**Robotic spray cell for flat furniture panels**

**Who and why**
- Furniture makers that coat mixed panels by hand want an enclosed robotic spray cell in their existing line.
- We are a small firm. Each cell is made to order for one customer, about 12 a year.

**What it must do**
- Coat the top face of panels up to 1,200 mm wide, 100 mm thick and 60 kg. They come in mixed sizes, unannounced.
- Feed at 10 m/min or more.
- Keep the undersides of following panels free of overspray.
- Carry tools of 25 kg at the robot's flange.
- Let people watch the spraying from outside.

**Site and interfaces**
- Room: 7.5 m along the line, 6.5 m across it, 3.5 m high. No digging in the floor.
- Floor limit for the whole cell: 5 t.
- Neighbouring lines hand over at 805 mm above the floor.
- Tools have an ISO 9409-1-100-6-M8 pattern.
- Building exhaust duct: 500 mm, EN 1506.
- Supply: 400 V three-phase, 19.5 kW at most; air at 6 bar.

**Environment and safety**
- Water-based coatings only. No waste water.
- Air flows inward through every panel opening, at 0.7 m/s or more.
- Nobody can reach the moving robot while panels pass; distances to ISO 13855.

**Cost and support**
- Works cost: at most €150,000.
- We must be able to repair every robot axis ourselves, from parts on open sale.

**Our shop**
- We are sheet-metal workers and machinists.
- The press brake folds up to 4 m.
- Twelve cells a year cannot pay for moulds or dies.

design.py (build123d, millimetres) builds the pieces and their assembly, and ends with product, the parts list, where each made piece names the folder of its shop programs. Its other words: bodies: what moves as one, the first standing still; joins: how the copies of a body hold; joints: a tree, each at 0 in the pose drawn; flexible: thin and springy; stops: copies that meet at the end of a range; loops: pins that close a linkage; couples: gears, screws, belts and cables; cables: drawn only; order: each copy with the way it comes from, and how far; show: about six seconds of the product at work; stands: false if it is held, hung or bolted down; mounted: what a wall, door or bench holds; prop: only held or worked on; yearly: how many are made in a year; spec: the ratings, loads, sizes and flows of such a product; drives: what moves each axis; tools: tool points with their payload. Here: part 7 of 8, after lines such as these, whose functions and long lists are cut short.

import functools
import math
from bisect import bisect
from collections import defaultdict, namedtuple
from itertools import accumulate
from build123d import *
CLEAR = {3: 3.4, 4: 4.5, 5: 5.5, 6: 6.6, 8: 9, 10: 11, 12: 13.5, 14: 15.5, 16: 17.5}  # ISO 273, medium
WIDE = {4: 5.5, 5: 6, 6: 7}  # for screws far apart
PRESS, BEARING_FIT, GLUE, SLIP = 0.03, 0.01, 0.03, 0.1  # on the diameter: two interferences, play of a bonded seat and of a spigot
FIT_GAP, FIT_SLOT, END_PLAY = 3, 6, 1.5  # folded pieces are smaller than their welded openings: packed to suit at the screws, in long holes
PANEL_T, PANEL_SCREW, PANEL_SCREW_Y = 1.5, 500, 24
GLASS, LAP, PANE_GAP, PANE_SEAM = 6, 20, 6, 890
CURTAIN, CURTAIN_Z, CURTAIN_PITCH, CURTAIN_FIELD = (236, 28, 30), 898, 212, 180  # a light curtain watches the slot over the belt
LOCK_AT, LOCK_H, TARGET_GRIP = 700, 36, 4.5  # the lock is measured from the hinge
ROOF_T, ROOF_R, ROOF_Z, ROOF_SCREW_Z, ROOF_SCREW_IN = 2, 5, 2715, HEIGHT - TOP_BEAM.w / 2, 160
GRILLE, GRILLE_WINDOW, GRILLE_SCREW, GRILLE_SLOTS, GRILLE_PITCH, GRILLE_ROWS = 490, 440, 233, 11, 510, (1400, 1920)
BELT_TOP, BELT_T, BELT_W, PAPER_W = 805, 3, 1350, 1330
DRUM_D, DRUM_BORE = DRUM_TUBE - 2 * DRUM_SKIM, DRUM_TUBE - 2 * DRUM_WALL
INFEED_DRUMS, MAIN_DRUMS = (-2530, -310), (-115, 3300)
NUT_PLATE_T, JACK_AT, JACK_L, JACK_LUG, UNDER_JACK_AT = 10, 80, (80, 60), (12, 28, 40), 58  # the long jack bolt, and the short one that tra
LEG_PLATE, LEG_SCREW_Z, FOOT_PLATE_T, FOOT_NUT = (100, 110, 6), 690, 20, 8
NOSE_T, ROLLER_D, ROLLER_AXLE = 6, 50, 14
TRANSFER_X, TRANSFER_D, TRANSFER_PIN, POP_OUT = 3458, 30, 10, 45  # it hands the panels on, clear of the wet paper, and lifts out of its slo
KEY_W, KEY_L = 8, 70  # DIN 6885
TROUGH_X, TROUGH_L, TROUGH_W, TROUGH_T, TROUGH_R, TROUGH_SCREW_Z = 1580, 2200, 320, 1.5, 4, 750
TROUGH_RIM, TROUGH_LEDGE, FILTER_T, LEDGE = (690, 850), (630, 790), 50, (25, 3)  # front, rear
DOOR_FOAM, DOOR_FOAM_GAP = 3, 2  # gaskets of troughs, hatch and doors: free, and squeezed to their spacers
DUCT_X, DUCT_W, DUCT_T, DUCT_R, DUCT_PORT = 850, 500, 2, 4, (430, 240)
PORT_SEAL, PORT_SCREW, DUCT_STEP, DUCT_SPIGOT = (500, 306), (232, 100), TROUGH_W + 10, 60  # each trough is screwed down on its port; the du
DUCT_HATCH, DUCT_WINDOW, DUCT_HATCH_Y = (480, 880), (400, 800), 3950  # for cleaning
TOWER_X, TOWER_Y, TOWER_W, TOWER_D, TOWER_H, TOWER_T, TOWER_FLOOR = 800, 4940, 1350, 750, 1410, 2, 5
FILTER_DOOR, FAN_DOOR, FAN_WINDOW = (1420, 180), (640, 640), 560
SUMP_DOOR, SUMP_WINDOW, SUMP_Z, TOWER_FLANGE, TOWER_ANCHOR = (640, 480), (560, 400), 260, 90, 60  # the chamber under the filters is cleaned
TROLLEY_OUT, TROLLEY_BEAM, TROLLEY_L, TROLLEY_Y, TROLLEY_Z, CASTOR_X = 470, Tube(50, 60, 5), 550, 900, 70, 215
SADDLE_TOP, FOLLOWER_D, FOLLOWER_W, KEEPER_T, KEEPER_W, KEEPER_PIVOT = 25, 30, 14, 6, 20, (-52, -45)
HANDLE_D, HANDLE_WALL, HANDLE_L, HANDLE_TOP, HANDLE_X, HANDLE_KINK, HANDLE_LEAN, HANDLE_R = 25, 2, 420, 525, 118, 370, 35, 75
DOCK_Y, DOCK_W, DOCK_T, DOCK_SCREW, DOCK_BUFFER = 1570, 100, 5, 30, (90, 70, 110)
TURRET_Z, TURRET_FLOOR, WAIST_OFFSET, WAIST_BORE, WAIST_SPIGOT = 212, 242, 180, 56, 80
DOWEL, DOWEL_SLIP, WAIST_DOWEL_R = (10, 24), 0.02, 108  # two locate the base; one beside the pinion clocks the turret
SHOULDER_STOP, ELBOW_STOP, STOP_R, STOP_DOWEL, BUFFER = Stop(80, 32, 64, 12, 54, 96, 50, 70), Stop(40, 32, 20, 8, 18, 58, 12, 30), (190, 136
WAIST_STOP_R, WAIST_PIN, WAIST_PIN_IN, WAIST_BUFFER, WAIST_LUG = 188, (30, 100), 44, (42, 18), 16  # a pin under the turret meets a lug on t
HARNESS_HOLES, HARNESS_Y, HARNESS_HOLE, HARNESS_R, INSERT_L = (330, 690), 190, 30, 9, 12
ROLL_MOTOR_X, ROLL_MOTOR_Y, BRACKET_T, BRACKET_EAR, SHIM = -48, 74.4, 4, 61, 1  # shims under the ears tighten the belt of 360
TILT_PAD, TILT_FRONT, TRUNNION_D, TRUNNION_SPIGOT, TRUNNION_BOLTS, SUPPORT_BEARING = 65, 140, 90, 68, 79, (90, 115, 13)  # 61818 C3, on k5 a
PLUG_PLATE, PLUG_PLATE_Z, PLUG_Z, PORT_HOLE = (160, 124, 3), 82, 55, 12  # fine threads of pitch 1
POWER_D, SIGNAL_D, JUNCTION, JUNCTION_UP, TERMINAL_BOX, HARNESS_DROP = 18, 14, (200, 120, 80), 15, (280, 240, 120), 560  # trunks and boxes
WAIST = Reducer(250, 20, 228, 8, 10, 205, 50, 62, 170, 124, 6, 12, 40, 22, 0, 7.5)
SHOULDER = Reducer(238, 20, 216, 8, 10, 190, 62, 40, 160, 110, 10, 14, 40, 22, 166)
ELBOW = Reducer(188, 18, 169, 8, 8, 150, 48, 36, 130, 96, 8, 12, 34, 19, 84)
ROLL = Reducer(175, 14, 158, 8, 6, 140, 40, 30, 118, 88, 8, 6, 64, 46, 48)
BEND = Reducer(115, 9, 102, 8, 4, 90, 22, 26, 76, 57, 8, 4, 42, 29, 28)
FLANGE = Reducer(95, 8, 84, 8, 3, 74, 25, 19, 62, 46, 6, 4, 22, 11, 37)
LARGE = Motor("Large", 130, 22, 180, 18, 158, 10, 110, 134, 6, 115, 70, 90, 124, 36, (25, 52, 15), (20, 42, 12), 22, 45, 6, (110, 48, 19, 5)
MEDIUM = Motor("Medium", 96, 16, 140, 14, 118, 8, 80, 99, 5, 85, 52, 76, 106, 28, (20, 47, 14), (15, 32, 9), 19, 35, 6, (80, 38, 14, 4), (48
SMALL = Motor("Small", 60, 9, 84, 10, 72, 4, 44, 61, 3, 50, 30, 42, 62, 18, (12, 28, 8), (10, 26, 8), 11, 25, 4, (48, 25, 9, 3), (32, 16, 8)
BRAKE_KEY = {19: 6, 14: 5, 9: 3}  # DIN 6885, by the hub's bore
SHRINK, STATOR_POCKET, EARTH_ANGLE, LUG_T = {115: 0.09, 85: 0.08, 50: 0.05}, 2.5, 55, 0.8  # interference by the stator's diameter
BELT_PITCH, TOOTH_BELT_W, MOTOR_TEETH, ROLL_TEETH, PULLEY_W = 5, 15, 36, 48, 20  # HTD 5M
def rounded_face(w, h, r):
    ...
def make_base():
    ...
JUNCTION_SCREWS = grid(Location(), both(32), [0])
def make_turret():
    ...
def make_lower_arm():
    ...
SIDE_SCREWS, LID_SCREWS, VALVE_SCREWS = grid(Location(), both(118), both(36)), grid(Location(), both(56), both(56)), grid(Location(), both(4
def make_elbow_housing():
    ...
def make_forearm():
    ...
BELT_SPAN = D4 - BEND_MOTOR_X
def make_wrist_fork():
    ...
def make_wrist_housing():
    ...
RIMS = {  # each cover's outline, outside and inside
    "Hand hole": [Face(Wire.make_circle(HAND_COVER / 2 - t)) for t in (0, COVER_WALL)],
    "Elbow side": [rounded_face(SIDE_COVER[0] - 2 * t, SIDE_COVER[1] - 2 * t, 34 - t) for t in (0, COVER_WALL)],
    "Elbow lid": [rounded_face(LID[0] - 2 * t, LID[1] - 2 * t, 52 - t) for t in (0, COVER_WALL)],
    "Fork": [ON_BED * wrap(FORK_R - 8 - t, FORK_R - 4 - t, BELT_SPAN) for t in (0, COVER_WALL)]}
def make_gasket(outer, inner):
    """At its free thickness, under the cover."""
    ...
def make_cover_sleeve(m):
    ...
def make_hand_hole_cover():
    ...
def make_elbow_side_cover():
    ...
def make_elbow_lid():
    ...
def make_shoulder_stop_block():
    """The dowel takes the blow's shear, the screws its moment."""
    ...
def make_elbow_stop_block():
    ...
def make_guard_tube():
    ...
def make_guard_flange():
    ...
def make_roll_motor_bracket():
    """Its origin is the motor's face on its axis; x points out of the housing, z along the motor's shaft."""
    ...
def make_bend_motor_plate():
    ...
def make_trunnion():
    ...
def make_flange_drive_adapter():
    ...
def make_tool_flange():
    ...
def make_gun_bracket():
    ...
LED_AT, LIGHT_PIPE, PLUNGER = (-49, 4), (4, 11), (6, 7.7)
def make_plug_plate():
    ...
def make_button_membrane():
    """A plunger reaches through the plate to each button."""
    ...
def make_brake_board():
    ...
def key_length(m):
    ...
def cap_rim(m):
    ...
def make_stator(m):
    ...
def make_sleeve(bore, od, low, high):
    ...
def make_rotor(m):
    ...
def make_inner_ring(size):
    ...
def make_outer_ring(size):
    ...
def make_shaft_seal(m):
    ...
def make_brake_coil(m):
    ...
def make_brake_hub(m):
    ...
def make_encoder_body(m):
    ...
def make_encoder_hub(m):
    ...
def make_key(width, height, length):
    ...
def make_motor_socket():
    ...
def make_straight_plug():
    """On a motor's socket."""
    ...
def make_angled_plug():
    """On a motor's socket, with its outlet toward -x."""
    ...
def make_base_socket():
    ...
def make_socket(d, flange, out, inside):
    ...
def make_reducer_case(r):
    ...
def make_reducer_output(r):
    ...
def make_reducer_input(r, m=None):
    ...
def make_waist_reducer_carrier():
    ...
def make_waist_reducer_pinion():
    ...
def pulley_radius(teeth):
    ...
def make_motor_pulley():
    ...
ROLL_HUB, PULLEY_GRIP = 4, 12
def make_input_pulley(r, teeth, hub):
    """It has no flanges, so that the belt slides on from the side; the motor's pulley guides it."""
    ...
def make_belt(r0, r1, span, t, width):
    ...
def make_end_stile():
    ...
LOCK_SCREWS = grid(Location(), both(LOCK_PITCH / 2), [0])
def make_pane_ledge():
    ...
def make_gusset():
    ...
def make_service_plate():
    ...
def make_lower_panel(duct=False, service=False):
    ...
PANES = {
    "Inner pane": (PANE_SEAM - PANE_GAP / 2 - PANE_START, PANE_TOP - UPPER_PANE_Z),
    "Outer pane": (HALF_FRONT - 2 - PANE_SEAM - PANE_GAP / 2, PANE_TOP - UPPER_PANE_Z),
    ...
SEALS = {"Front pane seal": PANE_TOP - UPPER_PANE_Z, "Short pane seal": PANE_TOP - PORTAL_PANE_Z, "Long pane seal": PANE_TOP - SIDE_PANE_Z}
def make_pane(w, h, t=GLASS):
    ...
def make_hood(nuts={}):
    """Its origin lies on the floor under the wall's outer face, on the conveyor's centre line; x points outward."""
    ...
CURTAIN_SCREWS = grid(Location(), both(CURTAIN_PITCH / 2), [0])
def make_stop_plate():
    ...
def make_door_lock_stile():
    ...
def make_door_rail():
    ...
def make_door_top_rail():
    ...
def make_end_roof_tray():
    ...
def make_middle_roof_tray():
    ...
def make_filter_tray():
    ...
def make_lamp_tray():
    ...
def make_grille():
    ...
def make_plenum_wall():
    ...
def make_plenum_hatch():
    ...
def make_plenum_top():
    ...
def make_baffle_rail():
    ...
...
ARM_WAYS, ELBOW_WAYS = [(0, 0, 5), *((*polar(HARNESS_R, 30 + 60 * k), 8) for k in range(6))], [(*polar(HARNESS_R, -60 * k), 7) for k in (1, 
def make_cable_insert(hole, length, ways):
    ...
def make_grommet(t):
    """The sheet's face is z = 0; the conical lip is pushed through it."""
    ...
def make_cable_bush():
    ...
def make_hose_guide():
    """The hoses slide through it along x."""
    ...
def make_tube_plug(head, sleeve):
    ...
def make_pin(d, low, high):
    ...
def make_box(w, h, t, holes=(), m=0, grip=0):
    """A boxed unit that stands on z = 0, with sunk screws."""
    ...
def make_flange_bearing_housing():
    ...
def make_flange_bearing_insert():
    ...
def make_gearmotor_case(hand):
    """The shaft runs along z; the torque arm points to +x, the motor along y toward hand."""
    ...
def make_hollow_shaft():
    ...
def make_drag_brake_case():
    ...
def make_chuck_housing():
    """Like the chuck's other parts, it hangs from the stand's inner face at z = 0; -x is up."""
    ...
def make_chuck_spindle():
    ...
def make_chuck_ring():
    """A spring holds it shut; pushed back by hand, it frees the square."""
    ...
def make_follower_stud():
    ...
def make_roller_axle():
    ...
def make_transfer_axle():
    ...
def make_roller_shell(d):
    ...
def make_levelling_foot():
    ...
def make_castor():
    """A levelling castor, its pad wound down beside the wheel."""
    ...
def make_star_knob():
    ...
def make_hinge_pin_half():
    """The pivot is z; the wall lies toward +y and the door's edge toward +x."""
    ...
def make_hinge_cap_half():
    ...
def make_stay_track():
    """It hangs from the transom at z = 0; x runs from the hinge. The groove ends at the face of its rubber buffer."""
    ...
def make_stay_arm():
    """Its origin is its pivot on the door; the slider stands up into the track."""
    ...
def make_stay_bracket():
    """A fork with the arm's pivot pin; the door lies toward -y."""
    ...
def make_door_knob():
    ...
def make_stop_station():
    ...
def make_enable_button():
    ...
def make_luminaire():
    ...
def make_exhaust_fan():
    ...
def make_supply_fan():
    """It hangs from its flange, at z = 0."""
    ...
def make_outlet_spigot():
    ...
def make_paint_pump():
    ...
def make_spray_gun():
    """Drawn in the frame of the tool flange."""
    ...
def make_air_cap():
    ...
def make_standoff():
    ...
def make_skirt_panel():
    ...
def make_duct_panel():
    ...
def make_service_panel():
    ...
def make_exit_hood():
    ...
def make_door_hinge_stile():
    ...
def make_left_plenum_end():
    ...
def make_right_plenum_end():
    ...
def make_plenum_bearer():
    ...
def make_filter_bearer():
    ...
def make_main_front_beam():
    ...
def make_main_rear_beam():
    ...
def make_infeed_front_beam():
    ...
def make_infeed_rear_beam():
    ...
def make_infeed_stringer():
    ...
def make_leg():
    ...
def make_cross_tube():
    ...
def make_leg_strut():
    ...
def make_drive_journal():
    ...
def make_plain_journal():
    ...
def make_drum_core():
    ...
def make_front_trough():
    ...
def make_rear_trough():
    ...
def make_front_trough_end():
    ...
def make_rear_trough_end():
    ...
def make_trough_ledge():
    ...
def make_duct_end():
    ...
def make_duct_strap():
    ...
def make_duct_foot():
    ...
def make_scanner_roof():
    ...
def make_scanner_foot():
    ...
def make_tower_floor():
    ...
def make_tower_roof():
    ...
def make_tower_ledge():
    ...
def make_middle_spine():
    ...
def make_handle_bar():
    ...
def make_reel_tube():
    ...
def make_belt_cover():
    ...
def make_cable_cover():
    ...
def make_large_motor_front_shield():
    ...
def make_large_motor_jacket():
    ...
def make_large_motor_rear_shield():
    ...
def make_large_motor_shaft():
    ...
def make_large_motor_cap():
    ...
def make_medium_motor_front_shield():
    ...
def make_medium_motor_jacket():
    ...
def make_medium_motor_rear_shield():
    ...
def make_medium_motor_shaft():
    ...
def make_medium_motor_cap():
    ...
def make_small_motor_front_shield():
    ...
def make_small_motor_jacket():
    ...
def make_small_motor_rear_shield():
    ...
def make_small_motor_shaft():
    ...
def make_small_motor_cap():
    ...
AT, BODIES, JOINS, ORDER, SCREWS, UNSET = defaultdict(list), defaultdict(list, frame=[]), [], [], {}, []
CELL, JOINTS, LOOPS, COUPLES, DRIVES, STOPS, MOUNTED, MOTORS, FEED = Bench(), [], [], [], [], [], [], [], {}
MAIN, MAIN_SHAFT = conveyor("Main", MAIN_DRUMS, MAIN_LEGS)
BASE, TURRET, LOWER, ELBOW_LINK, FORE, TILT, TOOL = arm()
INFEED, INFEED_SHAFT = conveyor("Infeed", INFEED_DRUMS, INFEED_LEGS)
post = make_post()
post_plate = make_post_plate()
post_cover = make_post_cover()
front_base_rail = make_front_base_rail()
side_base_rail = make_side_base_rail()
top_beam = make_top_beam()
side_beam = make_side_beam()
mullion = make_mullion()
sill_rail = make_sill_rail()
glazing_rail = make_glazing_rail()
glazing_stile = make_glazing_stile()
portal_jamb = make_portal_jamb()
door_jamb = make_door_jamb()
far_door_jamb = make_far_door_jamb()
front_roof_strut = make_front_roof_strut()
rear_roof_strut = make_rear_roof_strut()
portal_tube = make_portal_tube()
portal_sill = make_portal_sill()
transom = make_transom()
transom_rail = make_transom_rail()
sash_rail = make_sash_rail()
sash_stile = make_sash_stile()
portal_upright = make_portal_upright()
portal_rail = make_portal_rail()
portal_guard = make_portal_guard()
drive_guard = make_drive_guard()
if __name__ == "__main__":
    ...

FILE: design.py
    stop_plate = make_stop_plate()
    end_stile = make_end_stile()
    gusset = make_gusset()
    skirt_panel = make_skirt_panel()
    lower_panel = make_lower_panel()
    duct_panel = make_duct_panel()
    service_panel = make_service_panel()
    service_plate = make_service_plate()
    pane_ledge_piece = make_pane_ledge()
    inner_pane = make_pane(*PANES["Inner pane"])
    outer_pane = make_pane(*PANES["Outer pane"])
    window_pane = make_pane(*PANES["Window pane"])
    side_pane = make_pane(*PANES["Side pane"])
    transom_pane = make_pane(*PANES["Transom pane"])
    portal_pane = make_pane(*PANES["Portal pane"])
    door_pane = make_pane(*PANES["Door pane"])
    front_pane_seal = make_pane(PANE_GAP, SEALS["Front pane seal"])
    short_pane_seal = make_pane(PANE_GAP, SEALS["Short pane seal"])
    long_pane_seal = make_pane(PANE_GAP, SEALS["Long pane seal"])
    exit_hood = make_exit_hood()
    entry_hood = make_hood()
    door_hinge_stile = make_door_hinge_stile()
    door_lock_stile = make_door_lock_stile()
    door_rail = make_door_rail()
    door_top_rail = make_door_top_rail()
    door_hinge_pin = make_hinge_pin_half()
    door_hinge_cap = make_hinge_cap_half()
    door_knob = make_door_knob()
    door_spacer = make_sleeve(7, 12, -DOOR_FOAM_GAP, 0)
    door_stay_track = make_stay_track()
    door_stay_arm = make_stay_arm()
    door_stay_bracket = make_stay_bracket()
    door_interlock = make_box(76, 24, LOCK_H, LOCK_SCREWS, 5, 6)
    door_lock_target = make_box(76, 20, 10, LOCK_SCREWS, 5, TARGET_GRIP)
    photocell = make_box(76, 24, 20, LOCK_SCREWS, 5, 6)
    light_curtain_sender = make_box(*CURTAIN, CURTAIN_SCREWS, 5, 6)
    light_curtain_receiver = make_box(*CURTAIN, CURTAIN_SCREWS, 5, 6)
    end_roof_tray = make_end_roof_tray()
    middle_roof_tray = make_middle_roof_tray()
    filter_tray = make_filter_tray()
    lamp_tray = make_lamp_tray()
    grille = make_grille()
    ceiling_filter = make_mat(GRILLE_WINDOW - 1, GRILLE_WINDOW - 1, 20)
    luminaire = make_luminaire()
    plenum_wall = make_plenum_wall()
    left_plenum_end = make_left_plenum_end()
    right_plenum_end = make_right_plenum_end()
    plenum_top = make_plenum_top()
    plenum_hatch = make_plenum_hatch()
    plenum_bearer = make_plenum_bearer()
    filter_bearer = make_filter_bearer()
    supply_fan = make_supply_fan()
    roof_grommet = make_grommet(ROOF_T)
    baffle_rail = make_baffle_rail()
    main_front_beam = make_main_front_beam()
    main_rear_beam = make_main_rear_beam()
    main_stringer = make_main_stringer()
    infeed_front_beam = make_infeed_front_beam()
    infeed_rear_beam = make_infeed_rear_beam()
    infeed_stringer = make_infeed_stringer()
    leg = make_leg()
    cross_tube = make_cross_tube()
    leg_strut = make_leg_strut()
    leg_plate = make_leg_plate()
    foot_plate = make_foot_plate()
    levelling_foot = make_levelling_foot()
    foot_lock_nut = make_nut(16, 24, FOOT_NUT)
    jack_lug = make_jack_lug()
    nut_plate = make_nut_plate()
    slider_bed = make_slider_bed()
    drive_journal = make_drive_journal()
    plain_journal = make_plain_journal()
    drum_core = make_drum_core()
    drum_disc = make_drum_disc()
    drum_shell = make_drum_shell()
    flange_bearing_housing = make_flange_bearing_housing()
    flange_bearing_insert = make_flange_bearing_insert()
    drive_key = make_key(KEY_W, 7, KEY_L)
    main_gearmotor_case = make_gearmotor_case(-1)
    main_gearmotor_shaft = make_hollow_shaft()
    infeed_gearmotor_case = make_gearmotor_case(-1)
    infeed_gearmotor_shaft = make_hollow_shaft()
    rewinder_gearmotor_case = make_gearmotor_case(1)
    rewinder_gearmotor_shaft = make_hollow_shaft()
    main_belt = make_belt(DRUM_D / 2, DRUM_D / 2, MAIN_DRUMS[1] - MAIN_DRUMS[0], BELT_T, BELT_W)
    infeed_belt = make_belt(DRUM_D / 2, DRUM_D / 2, INFEED_DRUMS[1] - INFEED_DRUMS[0], BELT_T, BELT_W)
    infeed_nose_plate = make_infeed_nose_plate()
    guide_plate = make_guide_plate()
    guide_roller_axle = make_roller_axle()
    guide_roller_shell = make_roller_shell(ROLLER_D)
    transfer_roller_axle = make_transfer_axle()
    transfer_roller_shell = make_roller_shell(TRANSFER_D)
    front_trough = make_front_trough()
    rear_trough = make_rear_trough()
    front_trough_end = make_front_trough_end()
    rear_trough_end = make_rear_trough_end()
    trough_ledge = make_trough_ledge()
    trough_filter = make_mat(TROUGH_L / 2 - 2, TROUGH_W - 2 * TROUGH_T - 2, FILTER_T)
    duct_channel = make_duct_channel()
    front_duct_channel = make_front_duct_channel()
    duct_lid = make_duct_lid()
    duct_step = make_duct_step()
    duct_hatch = make_duct_hatch()
    duct_hatch_gasket = make_door_gasket(DUCT_HATCH, DUCT_WINDOW, DUCT_KNOBS)
    port_gasket = make_door_gasket(PORT_SEAL, DUCT_PORT, PORT_SCREWS)
    duct_end = make_duct_end()
    duct_strap = make_duct_strap()
    duct_foot = make_duct_foot()
    scanner_side = make_scanner_side()
    scanner_cover = make_scanner_cover()
    scanner_wall = make_scanner_wall()
    scanner_roof = make_scanner_roof()
    scanner_foot = make_scanner_foot()
    scanner_bridge = make_scanner_bridge()
    profile_scanner = make_box(90, 420, 80, SCANNER_SCREWS, 6, 10)
    emergency_stop_station = make_stop_station()
    paper_web = make_paper_web()
    tower_floor = make_tower_floor()
    tower_casing = make_tower_casing()
    tower_back = make_tower_back()
    tower_deck = make_tower_deck()
    tower_roof = make_tower_roof()
    filter_door = make_filter_door()
    fan_door = make_fan_door()
    filter_door_gasket = make_door_gasket(FILTER_DOOR, FILTER_SLOT, FILTER_DOOR_KNOBS)
    fan_door_gasket = make_door_gasket(FAN_DOOR, (FAN_WINDOW, FAN_WINDOW), FAN_DOOR_SCREWS)
    clean_out_door = make_clean_out_door()
    clean_out_door_gasket = make_door_gasket(SUMP_DOOR, SUMP_WINDOW, SUMP_KNOBS)
    duct_collar = make_duct_collar()
    inlet_frame = make_inlet_frame()
    tower_ledge = make_tower_ledge()
    tower_filter = make_mat(TOWER_IN - 2, TOWER_D - 2 * TOWER_T - 2, FILTER_T)
    panel_grommet = make_grommet(PANEL_T)
    tower_grommet = make_grommet(TOWER_T)
    exhaust_fan = make_exhaust_fan()
    outlet_spigot = make_outlet_spigot()
    airflow_switch = make_box(76, 50, 45, LOCK_SCREWS, 5, 6)
    trolley_beam = make_trolley_beam()
    dock_spine = make_dock_spine()
    middle_spine = make_middle_spine()
    stand = make_stand()
    saddle_stand = make_saddle_stand()
    saddle_keeper = make_saddle_keeper()
    stand_rib = make_stand_rib()
    stand_foot = make_stand_foot()
    handle_foot = make_handle_foot()
    handle_upright = make_handle_upright()
    handle_bar = make_handle_bar()
    handle_plug = make_tube_plug(Face(Wire.make_circle(HANDLE_D / 2)), Face(Wire.make_circle((HANDLE_D + PRESS) / 2 - HANDLE_WALL)))
    beam_plug = make_tube_plug(rounded_face(TROLLEY_BEAM.h, TROLLEY_BEAM.w, 2.5), rounded_face(*(side + PRESS - 2 * TROLLEY_BEAM.wall for side in TROLLEY_BEAM[1::-1]), 1))
    levelling_castor = make_castor()
    reel_tube = make_reel_tube()
    saddle_journal = make_saddle_journal()
    chuck_journal = make_chuck_journal()
    core_cone = make_core_cone()
    draw_collar = make_draw_collar()
    paper_roll = make_paper_roll()
    safety_chuck_housing = make_chuck_housing()
    safety_chuck_spindle = make_chuck_spindle()
    safety_chuck_ring = make_chuck_ring()
    cam_follower_stud = make_follower_stud()
    cam_follower_ring = make_sleeve(18.1, FOLLOWER_D, 1, FOLLOWER_W + 1)
    keeper_bolt = make_hexagon_bolt(8, 13, 5.3, 20)
    drag_brake_case = make_drag_brake_case()
    drag_brake_shaft = make_hollow_shaft()
    roll_sensor = make_box(76, 24, 20, LOCK_SCREWS, 5, 6)
    trolley_connector = make_box(76, 36, 40, LOCK_SCREWS, 5, 6)
    dock_bracket = make_dock_bracket()
    dock_buffer = make_box(*DOCK_BUFFER, LOCK_SCREWS, 5, 6)
    star_knob = make_star_knob()
    pedestal_foot = make_pedestal_foot()
    pedestal_column = make_pedestal_column()
    pedestal_rib = make_pedestal_rib()
    pedestal_top = make_pedestal_top()
    aisle_cover = make_aisle_cover()
    cross_cover = make_cross_cover()
    paint_pump = make_paint_pump()
    terminal_box = make_box(*TERMINAL_BOX, PUMP_SCREWS, 8, 5)
    release_enable_button = make_enable_button()
    base = make_base()
    turret = make_turret()
    lower_arm = make_lower_arm()
    elbow_housing = make_elbow_housing()
    forearm = make_forearm()
    wrist_fork = make_wrist_fork()
    wrist_housing = make_wrist_housing()
    hand_hole_cover = make_hand_hole_cover()
    elbow_side_cover = make_elbow_side_cover()
    elbow_lid = make_elbow_lid()
    belt_cover = make_belt_cover()
    cable_cover = make_cable_cover()
    hand_hole_gasket = make_gasket(*RIMS["Hand hole"])
    elbow_side_gasket = make_gasket(*RIMS["Elbow side"])
    elbow_lid_gasket = make_gasket(*RIMS["Elbow lid"])
    fork_gasket = make_gasket(*RIMS["Fork"])
    cover_sleeve_m5 = make_cover_sleeve(5)
    cover_sleeve_m3 = make_cover_sleeve(3)
    belt_shim = make_sleeve(CLEAR[6], 12, 0, SHIM)
    shoulder_stop_block = make_shoulder_stop_block()
    elbow_stop_block = make_elbow_stop_block()
    buffer_pad = make_box(BUFFER[1], BUFFER[2], BUFFER[0])
    stop_dowel = make_pin(STOP_DOWEL[0] + BEARING_FIT, 0, STOP_DOWEL[1])
    dowel = make_pin(DOWEL[0] + BEARING_FIT, 0, DOWEL[1])
    waist_stop_pin = make_pin(WAIST_PIN[0] + BEARING_FIT, -WAIST_PIN_IN, WAIST_PIN[1] - WAIST_PIN_IN)
    waist_buffer = make_sleeve(WAIST_PIN[0] + 0.05, WAIST_BUFFER[0], -WAIST_BUFFER[1], 0)
    roll_motor_bracket = make_roll_motor_bracket()
    bend_motor_plate = make_bend_motor_plate()
    trunnion = make_trunnion()
    guard_tube = make_guard_tube()
    guard_flange = make_guard_flange()
    flange_drive_adapter = make_flange_drive_adapter()
    tool_flange = make_tool_flange()
    gun_bracket = make_gun_bracket()
    plug_plate = make_plug_plate()
    brake_board = make_brake_board()
    button_membrane = make_button_membrane()
    light_pipe = make_pin(LIGHT_PIPE[0] - 0.1, -LIGHT_PIPE[1], 0)
    board_standoff = make_standoff()
    base_socket = make_base_socket()
    bulkhead_union = make_socket(PORT_HOLE, 18, 22, 15)
    junction_box = make_box(*JUNCTION, [Pos(0, JUNCTION_UP) * p for p in JUNCTION_SCREWS], 6, 5)
    waist_cable_clamp = make_cable_insert(WAIST_BORE, CLAMP_H, WAIST_WAYS)
    arm_cable_insert = make_cable_insert(HARNESS_HOLE, INSERT_L, ARM_WAYS)
    elbow_cable_insert = make_cable_insert(HARNESS_HOLE, INSERT_L, ELBOW_WAYS)
    cable_bush = make_cable_bush()
    hose_guide = make_hose_guide()
    gun_valve_block = make_box(110, 56, 50, VALVE_SCREWS, 6, 10)
    spray_gun = make_spray_gun()
    spray_gun_air_cap = make_air_cap()
    tool_dowel = make_pin(8 + BEARING_FIT, 0, 16)
    waist_reducer_case = make_reducer_case(WAIST)
    waist_reducer_carrier = make_waist_reducer_carrier()
    waist_reducer_pinion = make_waist_reducer_pinion()
    shoulder_reducer_case = make_reducer_case(SHOULDER)
    shoulder_reducer_output = make_reducer_output(SHOULDER)
    shoulder_reducer_input = make_reducer_input(SHOULDER, LARGE)
    elbow_reducer_case = make_reducer_case(ELBOW)
    elbow_reducer_output = make_reducer_output(ELBOW)
    elbow_reducer_input = make_reducer_input(ELBOW, MEDIUM)
    roll_reducer_case = make_reducer_case(ROLL)
    roll_reducer_output = make_reducer_output(ROLL)
    roll_reducer_input = make_reducer_input(ROLL)
    bend_reducer_case = make_reducer_case(BEND)
    bend_reducer_output = make_reducer_output(BEND)
    bend_reducer_input = make_reducer_input(BEND)
    flange_reducer_case = make_reducer_case(FLANGE)
    flange_reducer_output = make_reducer_output(FLANGE)
    flange_reducer_input = make_reducer_input(FLANGE, SMALL)
    support_bearing_outer_ring = make_outer_ring(SUPPORT_BEARING)
    support_bearing_inner_ring = make_inner_ring(SUPPORT_BEARING)
    motor_pulley_piece = make_motor_pulley()
    roll_pulley = make_input_pulley(ROLL, ROLL_TEETH, ROLL_HUB)
    bend_pulley = make_input_pulley(BEND, MOTOR_TEETH, 0)
    roll_belt = make_belt(pulley_radius(ROLL_TEETH), pulley_radius(MOTOR_TEETH), ROLL_MOTOR_Y, 2, TOOTH_BELT_W)
    bend_belt = make_belt(pulley_radius(MOTOR_TEETH), pulley_radius(MOTOR_TEETH), BELT_SPAN, 2, TOOTH_BELT_W)
    large_motor_front_shield = make_large_motor_front_shield()
    large_motor_jacket = make_large_motor_jacket()
    large_motor_rear_shield = make_large_motor_rear_shield()
    large_motor_shaft = make_large_motor_shaft()
    large_motor_cap = make_large_motor_cap()
    large_motor_stator = make_stator(LARGE)
    large_motor_rotor = make_rotor(LARGE)
    large_motor_front_bearing_outer_ring = make_outer_ring(LARGE.front)
    large_motor_front_bearing_inner_ring = make_inner_ring(LARGE.front)
    large_motor_rear_bearing_outer_ring = make_outer_ring(LARGE.rear)
    large_motor_rear_bearing_inner_ring = make_inner_ring(LARGE.rear)
    large_motor_brake_coil = make_brake_coil(LARGE)
    large_motor_brake_hub = make_brake_hub(LARGE)
    large_motor_encoder_body = make_encoder_body(LARGE)
    large_motor_encoder_hub = make_encoder_hub(LARGE)
    large_motor_shaft_seal = make_shaft_seal(LARGE)
    large_motor_key = make_key(LARGE.key, LARGE.key, key_length(LARGE))
    large_motor_gasket = make_gasket(*cap_rim(LARGE))
    medium_motor_front_shield = make_medium_motor_front_shield()
    medium_motor_jacket = make_medium_motor_jacket()
    medium_motor_rear_shield = make_medium_motor_rear_shield()
    medium_motor_shaft = make_medium_motor_shaft()
    medium_motor_cap = make_medium_motor_cap()
    medium_motor_stator = make_stator(MEDIUM)
    medium_motor_rotor = make_rotor(MEDIUM)
    medium_motor_front_bearing_outer_ring = make_outer_ring(MEDIUM.front)
    medium_motor_front_bearing_inner_ring = make_inner_ring(MEDIUM.front)
    medium_motor_rear_bearing_outer_ring = make_outer_ring(MEDIUM.rear)
    medium_motor_rear_bearing_inner_ring = make_inner_ring(MEDIUM.rear)
    medium_motor_brake_coil = make_brake_coil(MEDIUM)
    medium_motor_brake_hub = make_brake_hub(MEDIUM)
    medium_motor_encoder_body = make_encoder_body(MEDIUM)
    medium_motor_encoder_hub = make_encoder_hub(MEDIUM)
    medium_motor_shaft_seal = make_shaft_seal(MEDIUM)
    medium_motor_key = make_key(MEDIUM.key, MEDIUM.key, key_length(MEDIUM))
    medium_motor_brake_key = make_key(*[BRAKE_KEY[MEDIUM.brake[2]]] * 2, key_length(MEDIUM))
    medium_motor_gasket = make_gasket(*cap_rim(MEDIUM))
    small_motor_front_shield = make_small_motor_front_shield()
    small_motor_jacket = make_small_motor_jacket()
    small_motor_rear_shield = make_small_motor_rear_shield()
    small_motor_shaft = make_small_motor_shaft()
    small_motor_cap = make_small_motor_cap()
    small_motor_stator = make_stator(SMALL)
    small_motor_rotor = make_rotor(SMALL)
    small_motor_front_bearing_outer_ring = make_outer_ring(SMALL.front)
    small_motor_front_bearing_inner_ring = make_inner_ring(SMALL.front)
    small_motor_rear_bearing_outer_ring = make_outer_ring(SMALL.rear)
    small_motor_rear_bearing_inner_ring = make_inner_ring(SMALL.rear)
    small_motor_brake_coil = make_brake_coil(SMALL)
    small_motor_brake_hub = make_brake_hub(SMALL)
    small_motor_encoder_body = make_encoder_body(SMALL)
    small_motor_encoder_hub = make_encoder_hub(SMALL)
    small_motor_shaft_seal = make_shaft_seal(SMALL)
    small_motor_key = make_key(SMALL.key, SMALL.key, key_length(SMALL))
    small_motor_brake_key = make_key(*[BRAKE_KEY[SMALL.brake[2]]] * 2, key_length(SMALL))
    small_motor_gasket = make_gasket(*cap_rim(SMALL))
    motor_socket = make_motor_socket()
    angled_plug = make_angled_plug()
    straight_plug = make_straight_plug()
    socket_screw = make_tapping_screw(2.9, 9.5)

    earth_lug = make_sleeve(4.3, 8, 0, LUG_T)
    jack_bolt = make_hexagon_bolt(8, 13, 5.3, JACK_L[1])
    long_jack_bolt = make_hexagon_bolt(8, 13, 5.3, JACK_L[0])
    lock_nut = make_nut(8, 13, 6.8)
    packer = make_sleeve(WIDE[6], 20, 0, FIT_GAP)
    rivet_nut_m4 = make_rivet_nut(4)
    blind_rivet = make_blind_rivet()
    rivet_nut_m5 = make_rivet_nut(5)
    rivet_nut_m6 = make_rivet_nut(6)
    rivet_nut_m8 = make_rivet_nut(8)
    rivet_nut_m10 = make_rivet_nut(10)
    rivet_nut_m12 = make_rivet_nut(12)
    earth_stud_piece = make_earth_stud()
    set_screw_m4x8_with_nylon_patch = make_set_screw(4, 8)
    set_screw_m6x5_with_nylon_patch = make_set_screw(6, 5)
    set_screw_m8x20_with_nylon_patch = make_set_screw(8, 20)
    screw = {name: make_screw(*size) for name, size in SCREWS.items()}
    assembly = Compound(children=[
        *[place * post for place in AT["Post"]],  # Post
        *[place * post_plate for place in AT["Post plate"]],  # Post plate
        *[place * post_cover for place in AT["Post cover"]],  # Post cover
        *[place * front_base_rail for place in AT["Front base rail"]],  # Front base rail
        *[place * side_base_rail for place in AT["Side base rail"]],  # Side base rail
        *[place * top_beam for place in AT["Top beam"]],  # Top beam
        *[place * side_beam for place in AT["Side beam"]],  # Side beam
        *[place * mullion for place in AT["Mullion"]],  # Mullion
        *[place * sill_rail for place in AT["Sill rail"]],  # Sill rail
        *[place * glazing_rail for place in AT["Glazing rail"]],  # Glazing rail
        *[place * glazing_stile for place in AT["Glazing stile"]],  # Glazing stile
        *[place * portal_jamb for place in AT["Portal jamb"]],  # Portal jamb
        *[place * door_jamb for place in AT["Door jamb"]],  # Door jamb
        *[place * far_door_jamb for place in AT["Far door jamb"]],  # Far door jamb
        *[place * front_roof_strut for place in AT["Front roof strut"]],  # Front roof strut
        *[place * rear_roof_strut for place in AT["Rear roof strut"]],  # Rear roof strut
        *[place * portal_tube for place in AT["Portal tube"]],  # Portal tube
        *[place * portal_sill for place in AT["Portal sill"]],  # Portal sill
        *[place * transom for place in AT["Transom"]],  # Transom
        *[place * transom_rail for place in AT["Transom rail"]],  # Transom rail
        *[place * sash_rail for place in AT["Sash rail"]],  # Sash rail
        *[place * sash_stile for place in AT["Sash stile"]],  # Sash stile
        *[place * portal_upright for place in AT["Portal upright"]],  # Portal upright
        *[place * portal_rail for place in AT["Portal rail"]],  # Portal rail
        *[place * portal_guard for place in AT["Portal guard"]],  # Portal guard
        *[place * drive_guard for place in AT["Drive guard"]],  # Drive guard
        *[place * stop_plate for place in AT["Stop plate"]],  # Stop plate
        *[place * end_stile for place in AT["End stile"]],  # End stile
        *[place * gusset for place in AT["Gusset"]],  # Gusset
        *[place * skirt_panel for place in AT["Skirt panel"]],  # Skirt panel
        *[place * lower_panel for place in AT["Lower panel"]],  # Lower panel
        *[place * duct_panel for place in AT["Duct panel"]],  # Duct panel
        *[place * service_panel for place in AT["Service panel"]],  # Service panel
        *[place * service_plate for place in AT["Service plate"]],  # Service plate
        *[place * pane_ledge_piece for place in AT["Pane ledge"]],  # Pane ledge
        *[place * inner_pane for place in AT["Inner pane"]],  # Inner pane
        *[place * outer_pane for place in AT["Outer pane"]],  # Outer pane
        *[place * window_pane for place in AT["Window pane"]],  # Window pane
        *[place * side_pane for place in AT["Side pane"]],  # Side pane
        *[place * transom_pane for place in AT["Transom pane"]],  # Transom pane
        *[place * portal_pane for place in AT["Portal pane"]],  # Portal pane
        *[place * door_pane for place in AT["Door pane"]],  # Door pane
        *[place * front_pane_seal for place in AT["Front pane seal"]],  # Front pane seal
        *[place * short_pane_seal for place in AT["Short pane seal"]],  # Short pane seal
        *[place * long_pane_seal for place in AT["Long pane seal"]],  # Long pane seal
        *[place * exit_hood for place in AT["Exit hood"]],  # Exit hood
        *[place * entry_hood for place in AT["Entry hood"]],  # Entry hood
        *[place * door_hinge_stile for place in AT["Door hinge stile"]],  # Door hinge stile
        *[place * door_lock_stile for place in AT["Door lock stile"]],  # Door lock stile
        *[place * door_rail for place in AT["Door rail"]],  # Door rail
        *[place * door_top_rail for place in AT["Door top rail"]],  # Door top rail
        *[place * door_hinge_pin for place in AT["Door hinge pin"]],  # Door hinge pin
        *[place * door_hinge_cap for place in AT["Door hinge cap"]],  # Door hinge cap
        *[place * door_knob for place in AT["Door knob"]],  # Door knob
        *[place * door_spacer for place in AT["Door spacer"]],  # Door spacer
        *[place * door_stay_track for place in AT["Door stay track"]],  # Door stay track
        *[place * door_stay_arm for place in AT["Door stay arm"]],  # Door stay arm
        *[place * door_stay_bracket for place in AT["Door stay bracket"]],  # Door stay bracket
        *[place * door_interlock for place in AT["Door interlock"]],  # Door interlock
        *[place * door_lock_target for place in AT["Door lock target"]],  # Door lock target
        *[place * photocell for place in AT["Photocell"]],  # Photocell
        *[place * light_curtain_sender for place in AT["Light curtain sender"]],  # Light curtain sender
        *[place * light_curtain_receiver for place in AT["Light curtain receiver"]],  # Light curtain receiver
        *[place * end_roof_tray for place in AT["End roof tray"]],  # End roof tray
        *[place * middle_roof_tray for place in AT["Middle roof tray"]],  # Middle roof tray
        *[place * filter_tray for place in AT["Filter tray"]],  # Filter tray
        *[place * lamp_tray for place in AT["Lamp tray"]],  # Lamp tray
        *[place * grille for place in AT["Grille"]],  # Grille
        *[place * ceiling_filter for place in AT["Ceiling filter"]],  # Ceiling filter
        *[place * luminaire for place in AT["Luminaire"]],  # Luminaire
        *[place * plenum_wall for place in AT["Plenum wall"]],  # Plenum wall
        *[place * left_plenum_end for place in AT["Left plenum end"]],  # Left plenum end
        *[place * right_plenum_end for place in AT["Right plenum end"]],  # Right plenum end
        *[place * plenum_top for place in AT["Plenum top"]],  # Plenum top
        *[place * plenum_hatch for place in AT["Plenum hatch"]],  # Plenum hatch
        *[place * plenum_bearer for place in AT["Plenum bearer"]],  # Plenum bearer
        *[place * filter_bearer for place in AT["Filter bearer"]],  # Filter bearer
        *[place * supply_fan for place in AT["Supply fan"]],  # Supply fan
        *[place * roof_grommet for place in AT["Roof grommet"]],  # Roof grommet
        *[place * baffle_rail for place in AT["Baffle rail"]],  # Baffle rail
        *[place * main_front_beam for place in AT["Main front beam"]],  # Main front beam
        *[place * main_rear_beam for place in AT["Main rear beam"]],  # Main rear beam
        *[place * main_stringer for place in AT["Main stringer"]],  # Main stringer
        *[place * infeed_front_beam for place in AT["Infeed front beam"]],  # Infeed front beam
        *[place * infeed_rear_beam for place in AT["Infeed rear beam"]],  # Infeed rear beam
        *[place * infeed_stringer for place in AT["Infeed stringer"]],  # Infeed stringer
        *[place * leg for place in AT["Leg"]],  # Leg
        *[place * cross_tube for place in AT["Cross tube"]],  # Cross tube
        *[place * leg_strut for place in AT["Leg strut"]],  # Leg strut
        *[place * leg_plate for place in AT["Leg plate"]],  # Leg plate
        *[place * foot_plate for place in AT["Foot plate"]],  # Foot plate
        *[place * levelling_foot for place in AT["Levelling foot"]],  # Levelling foot
        *[place * foot_lock_nut for place in AT["Foot lock nut"]],  # Foot lock nut
        *[place * jack_lug for place in AT["Jack lug"]],  # Jack lug
        *[place * nut_plate for place in AT["Nut plate"]],  # Nut plate
        *[place * slider_bed for place in AT["Slider bed"]],  # Slider bed
        *[place * drive_journal for place in AT["Drive journal"]],  # Drive journal
        *[place * plain_journal for place in AT["Plain journal"]],  # Plain journal
        *[place * drum_core for place in AT["Drum core"]],  # Drum core
        *[place * drum_disc for place in AT["Drum disc"]],  # Drum disc
        *[place * drum_shell for place in AT["Drum shell"]],  # Drum shell
        *[place * flange_bearing_housing for place in AT["Flange bearing housing"]],  # Flange bearing housing
        *[place * flange_bearing_insert for place in AT["Flange bearing insert"]],  # Flange bearing insert
        *[place * drive_key for place in AT["Drive key"]],  # Drive key
        *[place * main_gearmotor_case for place in AT["Main gearmotor case"]],  # Main gearmotor case
        *[place * main_gearmotor_shaft for place in AT["Main gearmotor shaft"]],  # Main gearmotor shaft
        *[place * infeed_gearmotor_case for place in AT["Infeed gearmotor case"]],  # Infeed gearmotor case
        *[place * infeed_gearmotor_shaft for place in AT["Infeed gearmotor shaft"]],  # Infeed gearmotor shaft
        *[place * rewinder_gearmotor_case for place in AT["Rewinder gearmotor case"]],  # Rewinder gearmotor case
        *[place * rewinder_gearmotor_shaft for place in AT["Rewinder gearmotor shaft"]],  # Rewinder gearmotor shaft
        *[place * main_belt for place in AT["Main belt"]],  # Main belt
        *[place * infeed_belt for place in AT["Infeed belt"]],  # Infeed belt
        *[place * infeed_nose_plate for place in AT["Infeed nose plate"]],  # Infeed nose plate
        *[place * guide_plate for place in AT["Guide plate"]],  # Guide plate
        *[place * guide_roller_axle for place in AT["Guide roller axle"]],  # Guide roller axle
        *[place * guide_roller_shell for place in AT["Guide roller shell"]],  # Guide roller shell
        *[place * transfer_roller_axle for place in AT["Transfer roller axle"]],  # Transfer roller axle
        *[place * transfer_roller_shell for place in AT["Transfer roller shell"]],  # Transfer roller shell
        *[place * front_trough for place in AT["Front trough"]],  # Front trough
        *[place * rear_trough for place in AT["Rear trough"]],  # Rear trough
        *[place * front_trough_end for place in AT["Front trough end"]],  # Front trough end
        *[place * rear_trough_end for place in AT["Rear trough end"]],  # Rear trough end
        *[place * trough_ledge for place in AT["Trough ledge"]],  # Trough ledge
        *[place * trough_filter for place in AT["Trough filter"]],  # Trough filter
        *[place * duct_channel for place in AT["Duct channel"]],  # Duct channel
        *[place * front_duct_channel for place in AT["Front duct channel"]],  # Front duct channel
        *[place * duct_lid for place in AT["Duct lid"]],  # Duct lid
        *[place * duct_step for place in AT["Duct step"]],  # Duct step
        *[place * duct_hatch for place in AT["Duct hatch"]],  # Duct hatch
        *[place * duct_hatch_gasket for place in AT["Duct hatch gasket"]],  # Duct hatch gasket
        *[place * port_gasket for place in AT["Port gasket"]],  # Port gasket
        *[place * duct_end for place in AT["Duct end"]],  # Duct end
        *[place * duct_strap for place in AT["Duct strap"]],  # Duct strap
        *[place * duct_foot for place in AT["Duct foot"]],  # Duct foot
        *[place * scanner_side for place in AT["Scanner side"]],  # Scanner side
        *[place * scanner_cover for place in AT["Scanner cover"]],  # Scanner cover
        *[place * scanner_wall for place in AT["Scanner wall"]],  # Scanner wall
        *[place * scanner_roof for place in AT["Scanner roof"]],  # Scanner roof
        *[place * scanner_foot for place in AT["Scanner foot"]],  # Scanner foot
        *[place * scanner_bridge for place in AT["Scanner bridge"]],  # Scanner bridge
        *[place * profile_scanner for place in AT["3D scanner"]],  # 3D scanner
        *[place * emergency_stop_station for place in AT["Emergency stop station"]],  # Emergency stop station
        *[place * paper_web for place in AT["Paper web"]],  # Paper web
        *[place * tower_floor for place in AT["Tower floor"]],  # Tower floor
        *[place * tower_casing for place in AT["Tower casing"]],  # Tower casing
        *[place * tower_back for place in AT["Tower back"]],  # Tower back
        *[place * tower_deck for place in AT["Tower deck"]],  # Tower deck
        *[place * tower_roof for place in AT["Tower roof"]],  # Tower roof
        *[place * filter_door for place in AT["Filter door"]],  # Filter door
        *[place * fan_door for place in AT["Fan door"]],  # Fan door
        *[place * filter_door_gasket for place in AT["Filter door gasket"]],  # Filter door gasket
        *[place * fan_door_gasket for place in AT["Fan door gasket"]],  # Fan door gasket
        *[place * clean_out_door for place in AT["Clean-out door"]],  # Clean-out door
        *[place * clean_out_door_gasket for place in AT["Clean-out door gasket"]],  # Clean-out door gasket
        *[place * duct_collar for place in AT["Duct collar"]],  # Duct collar
        *[place * inlet_frame for place in AT["Inlet frame"]],  # Inlet frame
        *[place * tower_ledge for place in AT["Tower ledge"]],  # Tower ledge
        *[place * tower_filter for place in AT["Tower filter"]],  # Tower filter
        *[place * panel_grommet for place in AT["Panel grommet"]],  # Panel grommet
        *[place * tower_grommet for place in AT["Tower grommet"]],  # Tower grommet
        *[place * exhaust_fan for place in AT["Exhaust fan"]],  # Exhaust fan
        *[place * outlet_spigot for place in AT["Outlet spigot"]],  # Outlet spigot
        *[place * airflow_switch for place in AT["Airflow switch"]],  # Airflow switch
        *[place * trolley_beam for place in AT["Trolley beam"]],  # Trolley beam
        *[place * dock_spine for place in AT["Dock spine"]],  # Dock spine
        *[place * middle_spine for place in AT["Middle spine"]],  # Middle spine
        *[place * stand for place in AT["Stand"]],  # Stand
        *[place * saddle_stand for place in AT["Saddle stand"]],  # Saddle stand
        *[place * saddle_keeper for place in AT["Saddle keeper"]],  # Saddle keeper
        *[place * stand_rib for place in AT["Stand rib"]],  # Stand rib
        *[place * stand_foot for place in AT["Stand foot"]],  # Stand foot
        *[place * handle_foot for place in AT["Handle foot"]],  # Handle foot
        *[place * handle_upright for place in AT["Handle upright"]],  # Handle upright
        *[place * handle_bar for place in AT["Handle bar"]],  # Handle bar
        *[place * handle_plug for place in AT["Handle plug"]],  # Handle plug
        *[place * beam_plug for place in AT["Beam plug"]],  # Beam plug
        *[place * levelling_castor for place in AT["Levelling castor"]],  # Levelling castor
        *[place * reel_tube for place in AT["Reel tube"]],  # Reel tube
        *[place * saddle_journal for place in AT["Saddle journal"]],  # Saddle journal
        *[place * chuck_journal for place in AT["Chuck journal"]],  # Chuck journal
        *[place * core_cone for place in AT["Core cone"]],  # Core cone
        *[place * draw_collar for place in AT["Draw collar"]],  # Draw collar
        *[place * paper_roll for place in AT["Paper roll"]],  # Paper roll
        *[place * safety_chuck_housing for place in AT["Safety chuck housing"]],  # Safety chuck housing
        *[place * safety_chuck_spindle for place in AT["Safety chuck spindle"]],  # Safety chuck spindle
        *[place * safety_chuck_ring for place in AT["Safety chuck ring"]],  # Safety chuck ring
        *[place * cam_follower_stud for place in AT["Cam follower stud"]],  # Cam follower stud
        *[place * cam_follower_ring for place in AT["Cam follower ring"]],  # Cam follower ring
        *[place * keeper_bolt for place in AT["Keeper bolt"]],  # Keeper bolt
        *[place * drag_brake_case for place in AT["Drag brake case"]],  # Drag brake case
        *[place * drag_brake_shaft for place in AT["Drag brake shaft"]],  # Drag brake shaft
        *[place * roll_sensor for place in AT["Roll sensor"]],  # Roll sensor
        *[place * trolley_connector for place in AT["Trolley connector"]],  # Trolley connector
        *[place * dock_bracket for place in AT["Dock bracket"]],  # Dock bracket
        *[place * dock_buffer for place in AT["Dock buffer"]],  # Dock buffer
        *[place * star_knob for place in AT["Star knob"]],  # Star knob
        *[place * pedestal_foot for place in AT["Pedestal foot"]],  # Pedestal foot
        *[place * pedestal_column for place in AT["Pedestal column"]],  # Pedestal column
        *[place * pedestal_rib for place in AT["Pedestal rib"]],  # Pedestal rib
        *[place * pedestal_top for place in AT["Pedestal top"]],  # Pedestal top
        *[place * aisle_cover for place in AT["Aisle cover"]],  # Aisle cover
        *[place * cross_cover for place in AT["Cross cover"]],  # Cross cover
        *[place * paint_pump for place in AT["Paint pump"]],  # Paint pump
        *[place * terminal_box for place in AT["Terminal box"]],  # Terminal box
        *[place * release_enable_button for place in AT["Release enable button"]],  # Release enable button
        *[place * base for place in AT["Base"]],  # Base
        *[place * turret for place in AT["Turret"]],  # Turret
        *[place * lower_arm for place in AT["Lower arm"]],  # Lower arm
        *[place * elbow_housing for place in AT["Elbow housing"]],  # Elbow housing
        *[place * forearm for place in AT["Forearm"]],  # Forearm
        *[place * wrist_fork for place in AT["Wrist fork"]],  # Wrist fork
        *[place * wrist_housing for place in AT["Wrist housing"]],  # Wrist housing
        *[place * hand_hole_cover for place in AT["Hand hole cover"]],  # Hand hole cover
        *[place * elbow_side_cover for place in AT["Elbow side cover"]],  # Elbow side cover
        *[place * elbow_lid for place in AT["Elbow lid"]],  # Elbow lid
        *[place * belt_cover for place in AT["Belt cover"]],  # Belt cover
        *[place * cable_cover for place in AT["Cable cover"]],  # Cable cover
        *[place * hand_hole_gasket for place in AT["Hand hole gasket"]],  # Hand hole gasket
        *[place * elbow_side_gasket for place in AT["Elbow side gasket"]],  # Elbow side gasket
        *[place * elbow_lid_gasket for place in AT["Elbow lid gasket"]],  # Elbow lid gasket
        *[place * fork_gasket for place in AT["Fork gasket"]],  # Fork gasket
        *[place * cover_sleeve_m5 for place in AT["Cover sleeve M5"]],  # Cover sleeve M5
        *[place * cover_sleeve_m3 for place in AT["Cover sleeve M3"]],  # Cover sleeve M3
        *[place * belt_shim for place in AT["Belt shim"]],  # Belt shim
        *[place * shoulder_stop_block for place in AT["Shoulder stop block"]],  # Shoulder stop block
        *[place * elbow_stop_block for place in AT["Elbow stop block"]],  # Elbow stop block
        *[place * buffer_pad for place in AT["Buffer pad"]],  # Buffer pad
        *[place * stop_dowel for place in AT["Stop dowel"]],  # Stop dowel
        *[place * dowel for place in AT["Dowel"]],  # Dowel
        *[place * waist_stop_pin for place in AT["Waist stop pin"]],  # Waist stop pin
        *[place * waist_buffer for place in AT["Waist buffer"]],  # Waist buffer
        *[place * roll_motor_bracket for place in AT["Roll motor bracket"]],  # Roll motor bracket
        *[place * bend_motor_plate for place in AT["Bend motor plate"]],  # Bend motor plate
        *[place * trunnion for place in AT["Trunnion"]],  # Trunnion
        *[place * guard_tube for place in AT["Guard tube"]],  # Guard tube
        *[place * guard_flange for place in AT["Guard flange"]],  # Guard flange
        *[place * flange_drive_adapter for place in AT["Flange drive adapter"]],  # Flange drive adapter
        *[place * tool_flange for place in AT["Tool flange"]],  # Tool flange
        *[place * gun_bracket for place in AT["Gun bracket"]],  # Gun bracket
        *[place * plug_plate for place in AT["Plug plate"]],  # Plug plate
        *[place * brake_board for place in AT["Brake board"]],  # Brake board
        *[place * button_membrane for place in AT["Button membrane"]],  # Button membrane
        *[place * light_pipe for place in AT["Light pipe"]],  # Light pipe
        *[place * board_standoff for place in AT["Board standoff"]],  # Board standoff
        *[place * base_socket for place in AT["Base socket"]],  # Base socket
        *[place * bulkhead_union for place in AT["Bulkhead union"]],  # Bulkhead union
        *[place * junction_box for place in AT["Junction box"]],  # Junction box
        *[place * waist_cable_clamp for place in AT["Waist cable clamp"]],  # Waist cable clamp
        *[place * arm_cable_insert for place in AT["Arm cable insert"]],  # Arm cable insert
        *[place * elbow_cable_insert for place in AT["Elbow cable insert"]],  # Elbow cable insert
        *[place * cable_bush for place in AT["Cable bush"]],  # Cable bush
        *[place * hose_guide for place in AT["Hose guide"]],  # Hose guide
        *[place * gun_valve_block for place in AT["Gun valve block"]],  # Gun valve block
        *[place * spray_gun for place in AT["Spray gun"]],  # Spray gun
        *[place * spray_gun_air_cap for place in AT["Spray gun air cap"]],  # Spray gun air cap
        *[place * tool_dowel for place in AT["Tool dowel"]],  # Tool dowel
        *[place * waist_reducer_case for place in AT["Waist reducer case"]],  # Waist reducer case
        *[place * waist_reducer_carrier for place in AT["Waist reducer carrier"]],  # Waist reducer carrier
        *[place * waist_reducer_pinion for place in AT["Waist reducer pinion"]],  # Waist reducer pinion
        *[place * shoulder_reducer_case for place in AT["Shoulder reducer case"]],  # Shoulder reducer case
        *[place * shoulder_reducer_output for place in AT["Shoulder reducer output"]],  # Shoulder reducer output
        *[place * shoulder_reducer_input for place in AT["Shoulder reducer input"]],  # Shoulder reducer input
        *[place * elbow_reducer_case for place in AT["Elbow reducer case"]],  # Elbow reducer case
        *[place * elbow_reducer_output for place in AT["Elbow reducer output"]],  # Elbow reducer output
        *[place * elbow_reducer_input for place in AT["Elbow reducer input"]],  # Elbow reducer input
        *[place * roll_reducer_case for place in AT["Roll reducer case"]],  # Roll reducer case
        *[place * roll_reducer_output for place in AT["Roll reducer output"]],  # Roll reducer output
        *[place * roll_reducer_input for place in AT["Roll reducer input"]],  # Roll reducer input
        *[place * bend_reducer_case for place in AT["Bend reducer case"]],  # Bend reducer case
        *[place * bend_reducer_output for place in AT["Bend reducer output"]],  # Bend reducer output
        *[place * bend_reducer_input for place in AT["Bend reducer input"]],  # Bend reducer input
        *[place * flange_reducer_case for place in AT["Flange reducer case"]],  # Flange reducer case
        *[place * flange_reducer_output for place in AT["Flange reducer output"]],  # Flange reducer output
        *[place * flange_reducer_input for place in AT["Flange reducer input"]],  # Flange reducer input
        *[place * support_bearing_outer_ring for place in AT["Support bearing outer ring"]],  # Support bearing outer ring
        *[place * support_bearing_inner_ring for place in AT["Support bearing inner ring"]],  # Support bearing inner ring
        *[place * motor_pulley_piece for place in AT["Motor pulley"]],  # Motor pulley
        *[place * roll_pulley for place in AT["Roll pulley"]],  # Roll pulley
        *[place * bend_pulley for place in AT["Bend pulley"]],  # Bend pulley
        *[place * roll_belt for place in AT["Roll belt"]],  # Roll belt
        *[place * bend_belt for place in AT["Bend belt"]],  # Bend belt
        *[place * large_motor_front_shield for place in AT["Large motor front shield"]],  # Large motor front shield
        *[place * large_motor_jacket for place in AT["Large motor jacket"]],  # Large motor jacket
        *[place * large_motor_rear_shield for place in AT["Large motor rear shield"]],  # Large motor rear shield
        *[place * large_motor_shaft for place in AT["Large motor shaft"]],  # Large motor shaft
        *[place * large_motor_cap for place in AT["Large motor cap"]],  # Large motor cap
        *[place * large_motor_stator for place in AT["Large motor stator"]],  # Large motor stator
        *[place * large_motor_rotor for place in AT["Large motor rotor"]],  # Large motor rotor
        *[place * large_motor_front_bearing_outer_ring for place in AT["Large motor front bearing outer ring"]],  # Large motor front bearing outer ring
        *[place * large_motor_front_bearing_inner_ring for place in AT["Large motor front bearing inner ring"]],  # Large motor front bearing inner ring
        *[place * large_motor_rear_bearing_outer_ring for place in AT["Large motor rear bearing outer ring"]],  # Large motor rear bearing outer ring
        *[place * large_motor_rear_bearing_inner_ring for place in AT["Large motor rear bearing inner ring"]],  # Large motor rear bearing inner ring
        *[place * large_motor_brake_coil for place in AT["Large motor brake coil"]],  # Large motor brake coil
        *[place * large_motor_brake_hub for place in AT["Large motor brake hub"]],  # Large motor brake hub
        *[place * large_motor_encoder_body for place in AT["Large motor encoder body"]],  # Large motor encoder body
        *[place * large_motor_encoder_hub for place in AT["Large motor encoder hub"]],  # Large motor encoder hub
        *[place * large_motor_shaft_seal for place in AT["Large motor shaft seal"]],  # Large motor shaft seal
        *[place * large_motor_key for place in AT["Large motor key"]],  # Large motor key
        *[place * large_motor_gasket for place in AT["Large motor gasket"]],  # Large motor gasket
        *[place * medium_motor_front_shield for place in AT["Medium motor front shield"]],  # Medium motor front shield
        *[place * medium_motor_jacket for place in AT["Medium motor jacket"]],  # Medium motor jacket
        *[place * medium_motor_rear_shield for place in AT["Medium motor rear shield"]],  # Medium motor rear shield
        *[place * medium_motor_shaft for place in AT["Medium motor shaft"]],  # Medium motor shaft
        *[place * medium_motor_cap for place in AT["Medium motor cap"]],  # Medium motor cap
        *[place * medium_motor_stator for place in AT["Medium motor stator"]],  # Medium motor stator
        *[place * medium_motor_rotor for place in AT["Medium motor rotor"]],  # Medium motor rotor
        *[place * medium_motor_front_bearing_outer_ring for place in AT["Medium motor front bearing outer ring"]],  # Medium motor front bearing outer ring
        *[place * medium_motor_front_bearing_inner_ring for place in AT["Medium motor front bearing inner ring"]],  # Medium motor front bearing inner ring
        *[place * medium_motor_rear_bearing_outer_ring for place in AT["Medium motor rear bearing outer ring"]],  # Medium motor rear bearing outer ring
        *[place * medium_motor_rear_bearing_inner_ring for place in AT["Medium motor rear bearing inner ring"]],  # Medium motor rear bearing inner ring
        *[place * medium_motor_brake_coil for place in AT["Medium motor brake coil"]],  # Medium motor brake coil
        *[place * medium_motor_brake_hub for place in AT["Medium motor brake hub"]],  # Medium motor brake hub
        *[place * medium_motor_encoder_body for place in AT["Medium motor encoder body"]],  # Medium motor encoder body
        *[place * medium_motor_encoder_hub for place in AT["Medium motor encoder hub"]],  # Medium motor encoder hub
        *[place * medium_motor_shaft_seal for place in AT["Medium motor shaft seal"]],  # Medium motor shaft seal
        *[place * medium_motor_key for place in AT["Medium motor key"]],  # Medium motor key
        *[place * medium_motor_brake_key for place in AT["Medium motor brake key"]],  # Medium motor brake key
        *[place * medium_motor_gasket for place in AT["Medium motor gasket"]],  # Medium motor gasket
        *[place * small_motor_front_shield for place in AT["Small motor front shield"]],  # Small motor front shield
        *[place * small_motor_jacket for place in AT["Small motor jacket"]],  # Small motor jacket
        *[place * small_motor_rear_shield for place in AT["Small motor rear shield"]],  # Small motor rear shield
        *[place * small_motor_shaft for place in AT["Small motor shaft"]],  # Small motor shaft
        *[place * small_motor_cap for place in AT["Small motor cap"]],  # Small motor cap
        *[place * small_motor_stator for place in AT["Small motor stator"]],  # Small motor stator
        *[place * small_motor_rotor for place in AT["Small motor rotor"]],  # Small motor rotor
        *[place * small_motor_front_bearing_outer_ring for place in AT["Small motor front bearing outer ring"]],  # Small motor front bearing outer ring
        *[place * small_motor_front_bearing_inner_ring for place in AT["Small motor front bearing inner ring"]],  # Small motor front bearing inner ring
        *[place * small_motor_rear_bearing_outer_ring for place in AT["Small motor rear bearing outer ring"]],  # Small motor rear bearing outer ring
        *[place * small_motor_rear_bearing_inner_ring for place in AT["Small motor rear bearing inner ring"]],  # Small motor rear bearing inner ring
        *[place * small_motor_brake_coil for place in AT["Small motor brake coil"]],  # Small motor brake coil
        *[place * small_motor_brake_hub for place in AT["Small motor brake hub"]],  # Small motor brake hub
        *[place * small_motor_encoder_body for place in AT["Small motor encoder body"]],  # Small motor encoder body
        *[place * small_motor_encoder_hub for place in AT["Small motor encoder hub"]],  # Small motor encoder hub
        *[place * small_motor_shaft_seal for place in AT["Small motor shaft seal"]],  # Small motor shaft seal
        *[place * small_motor_key for place in AT["Small motor key"]],  # Small motor key
        *[place * small_motor_brake_key for place in AT["Small motor brake key"]],  # Small motor brake key
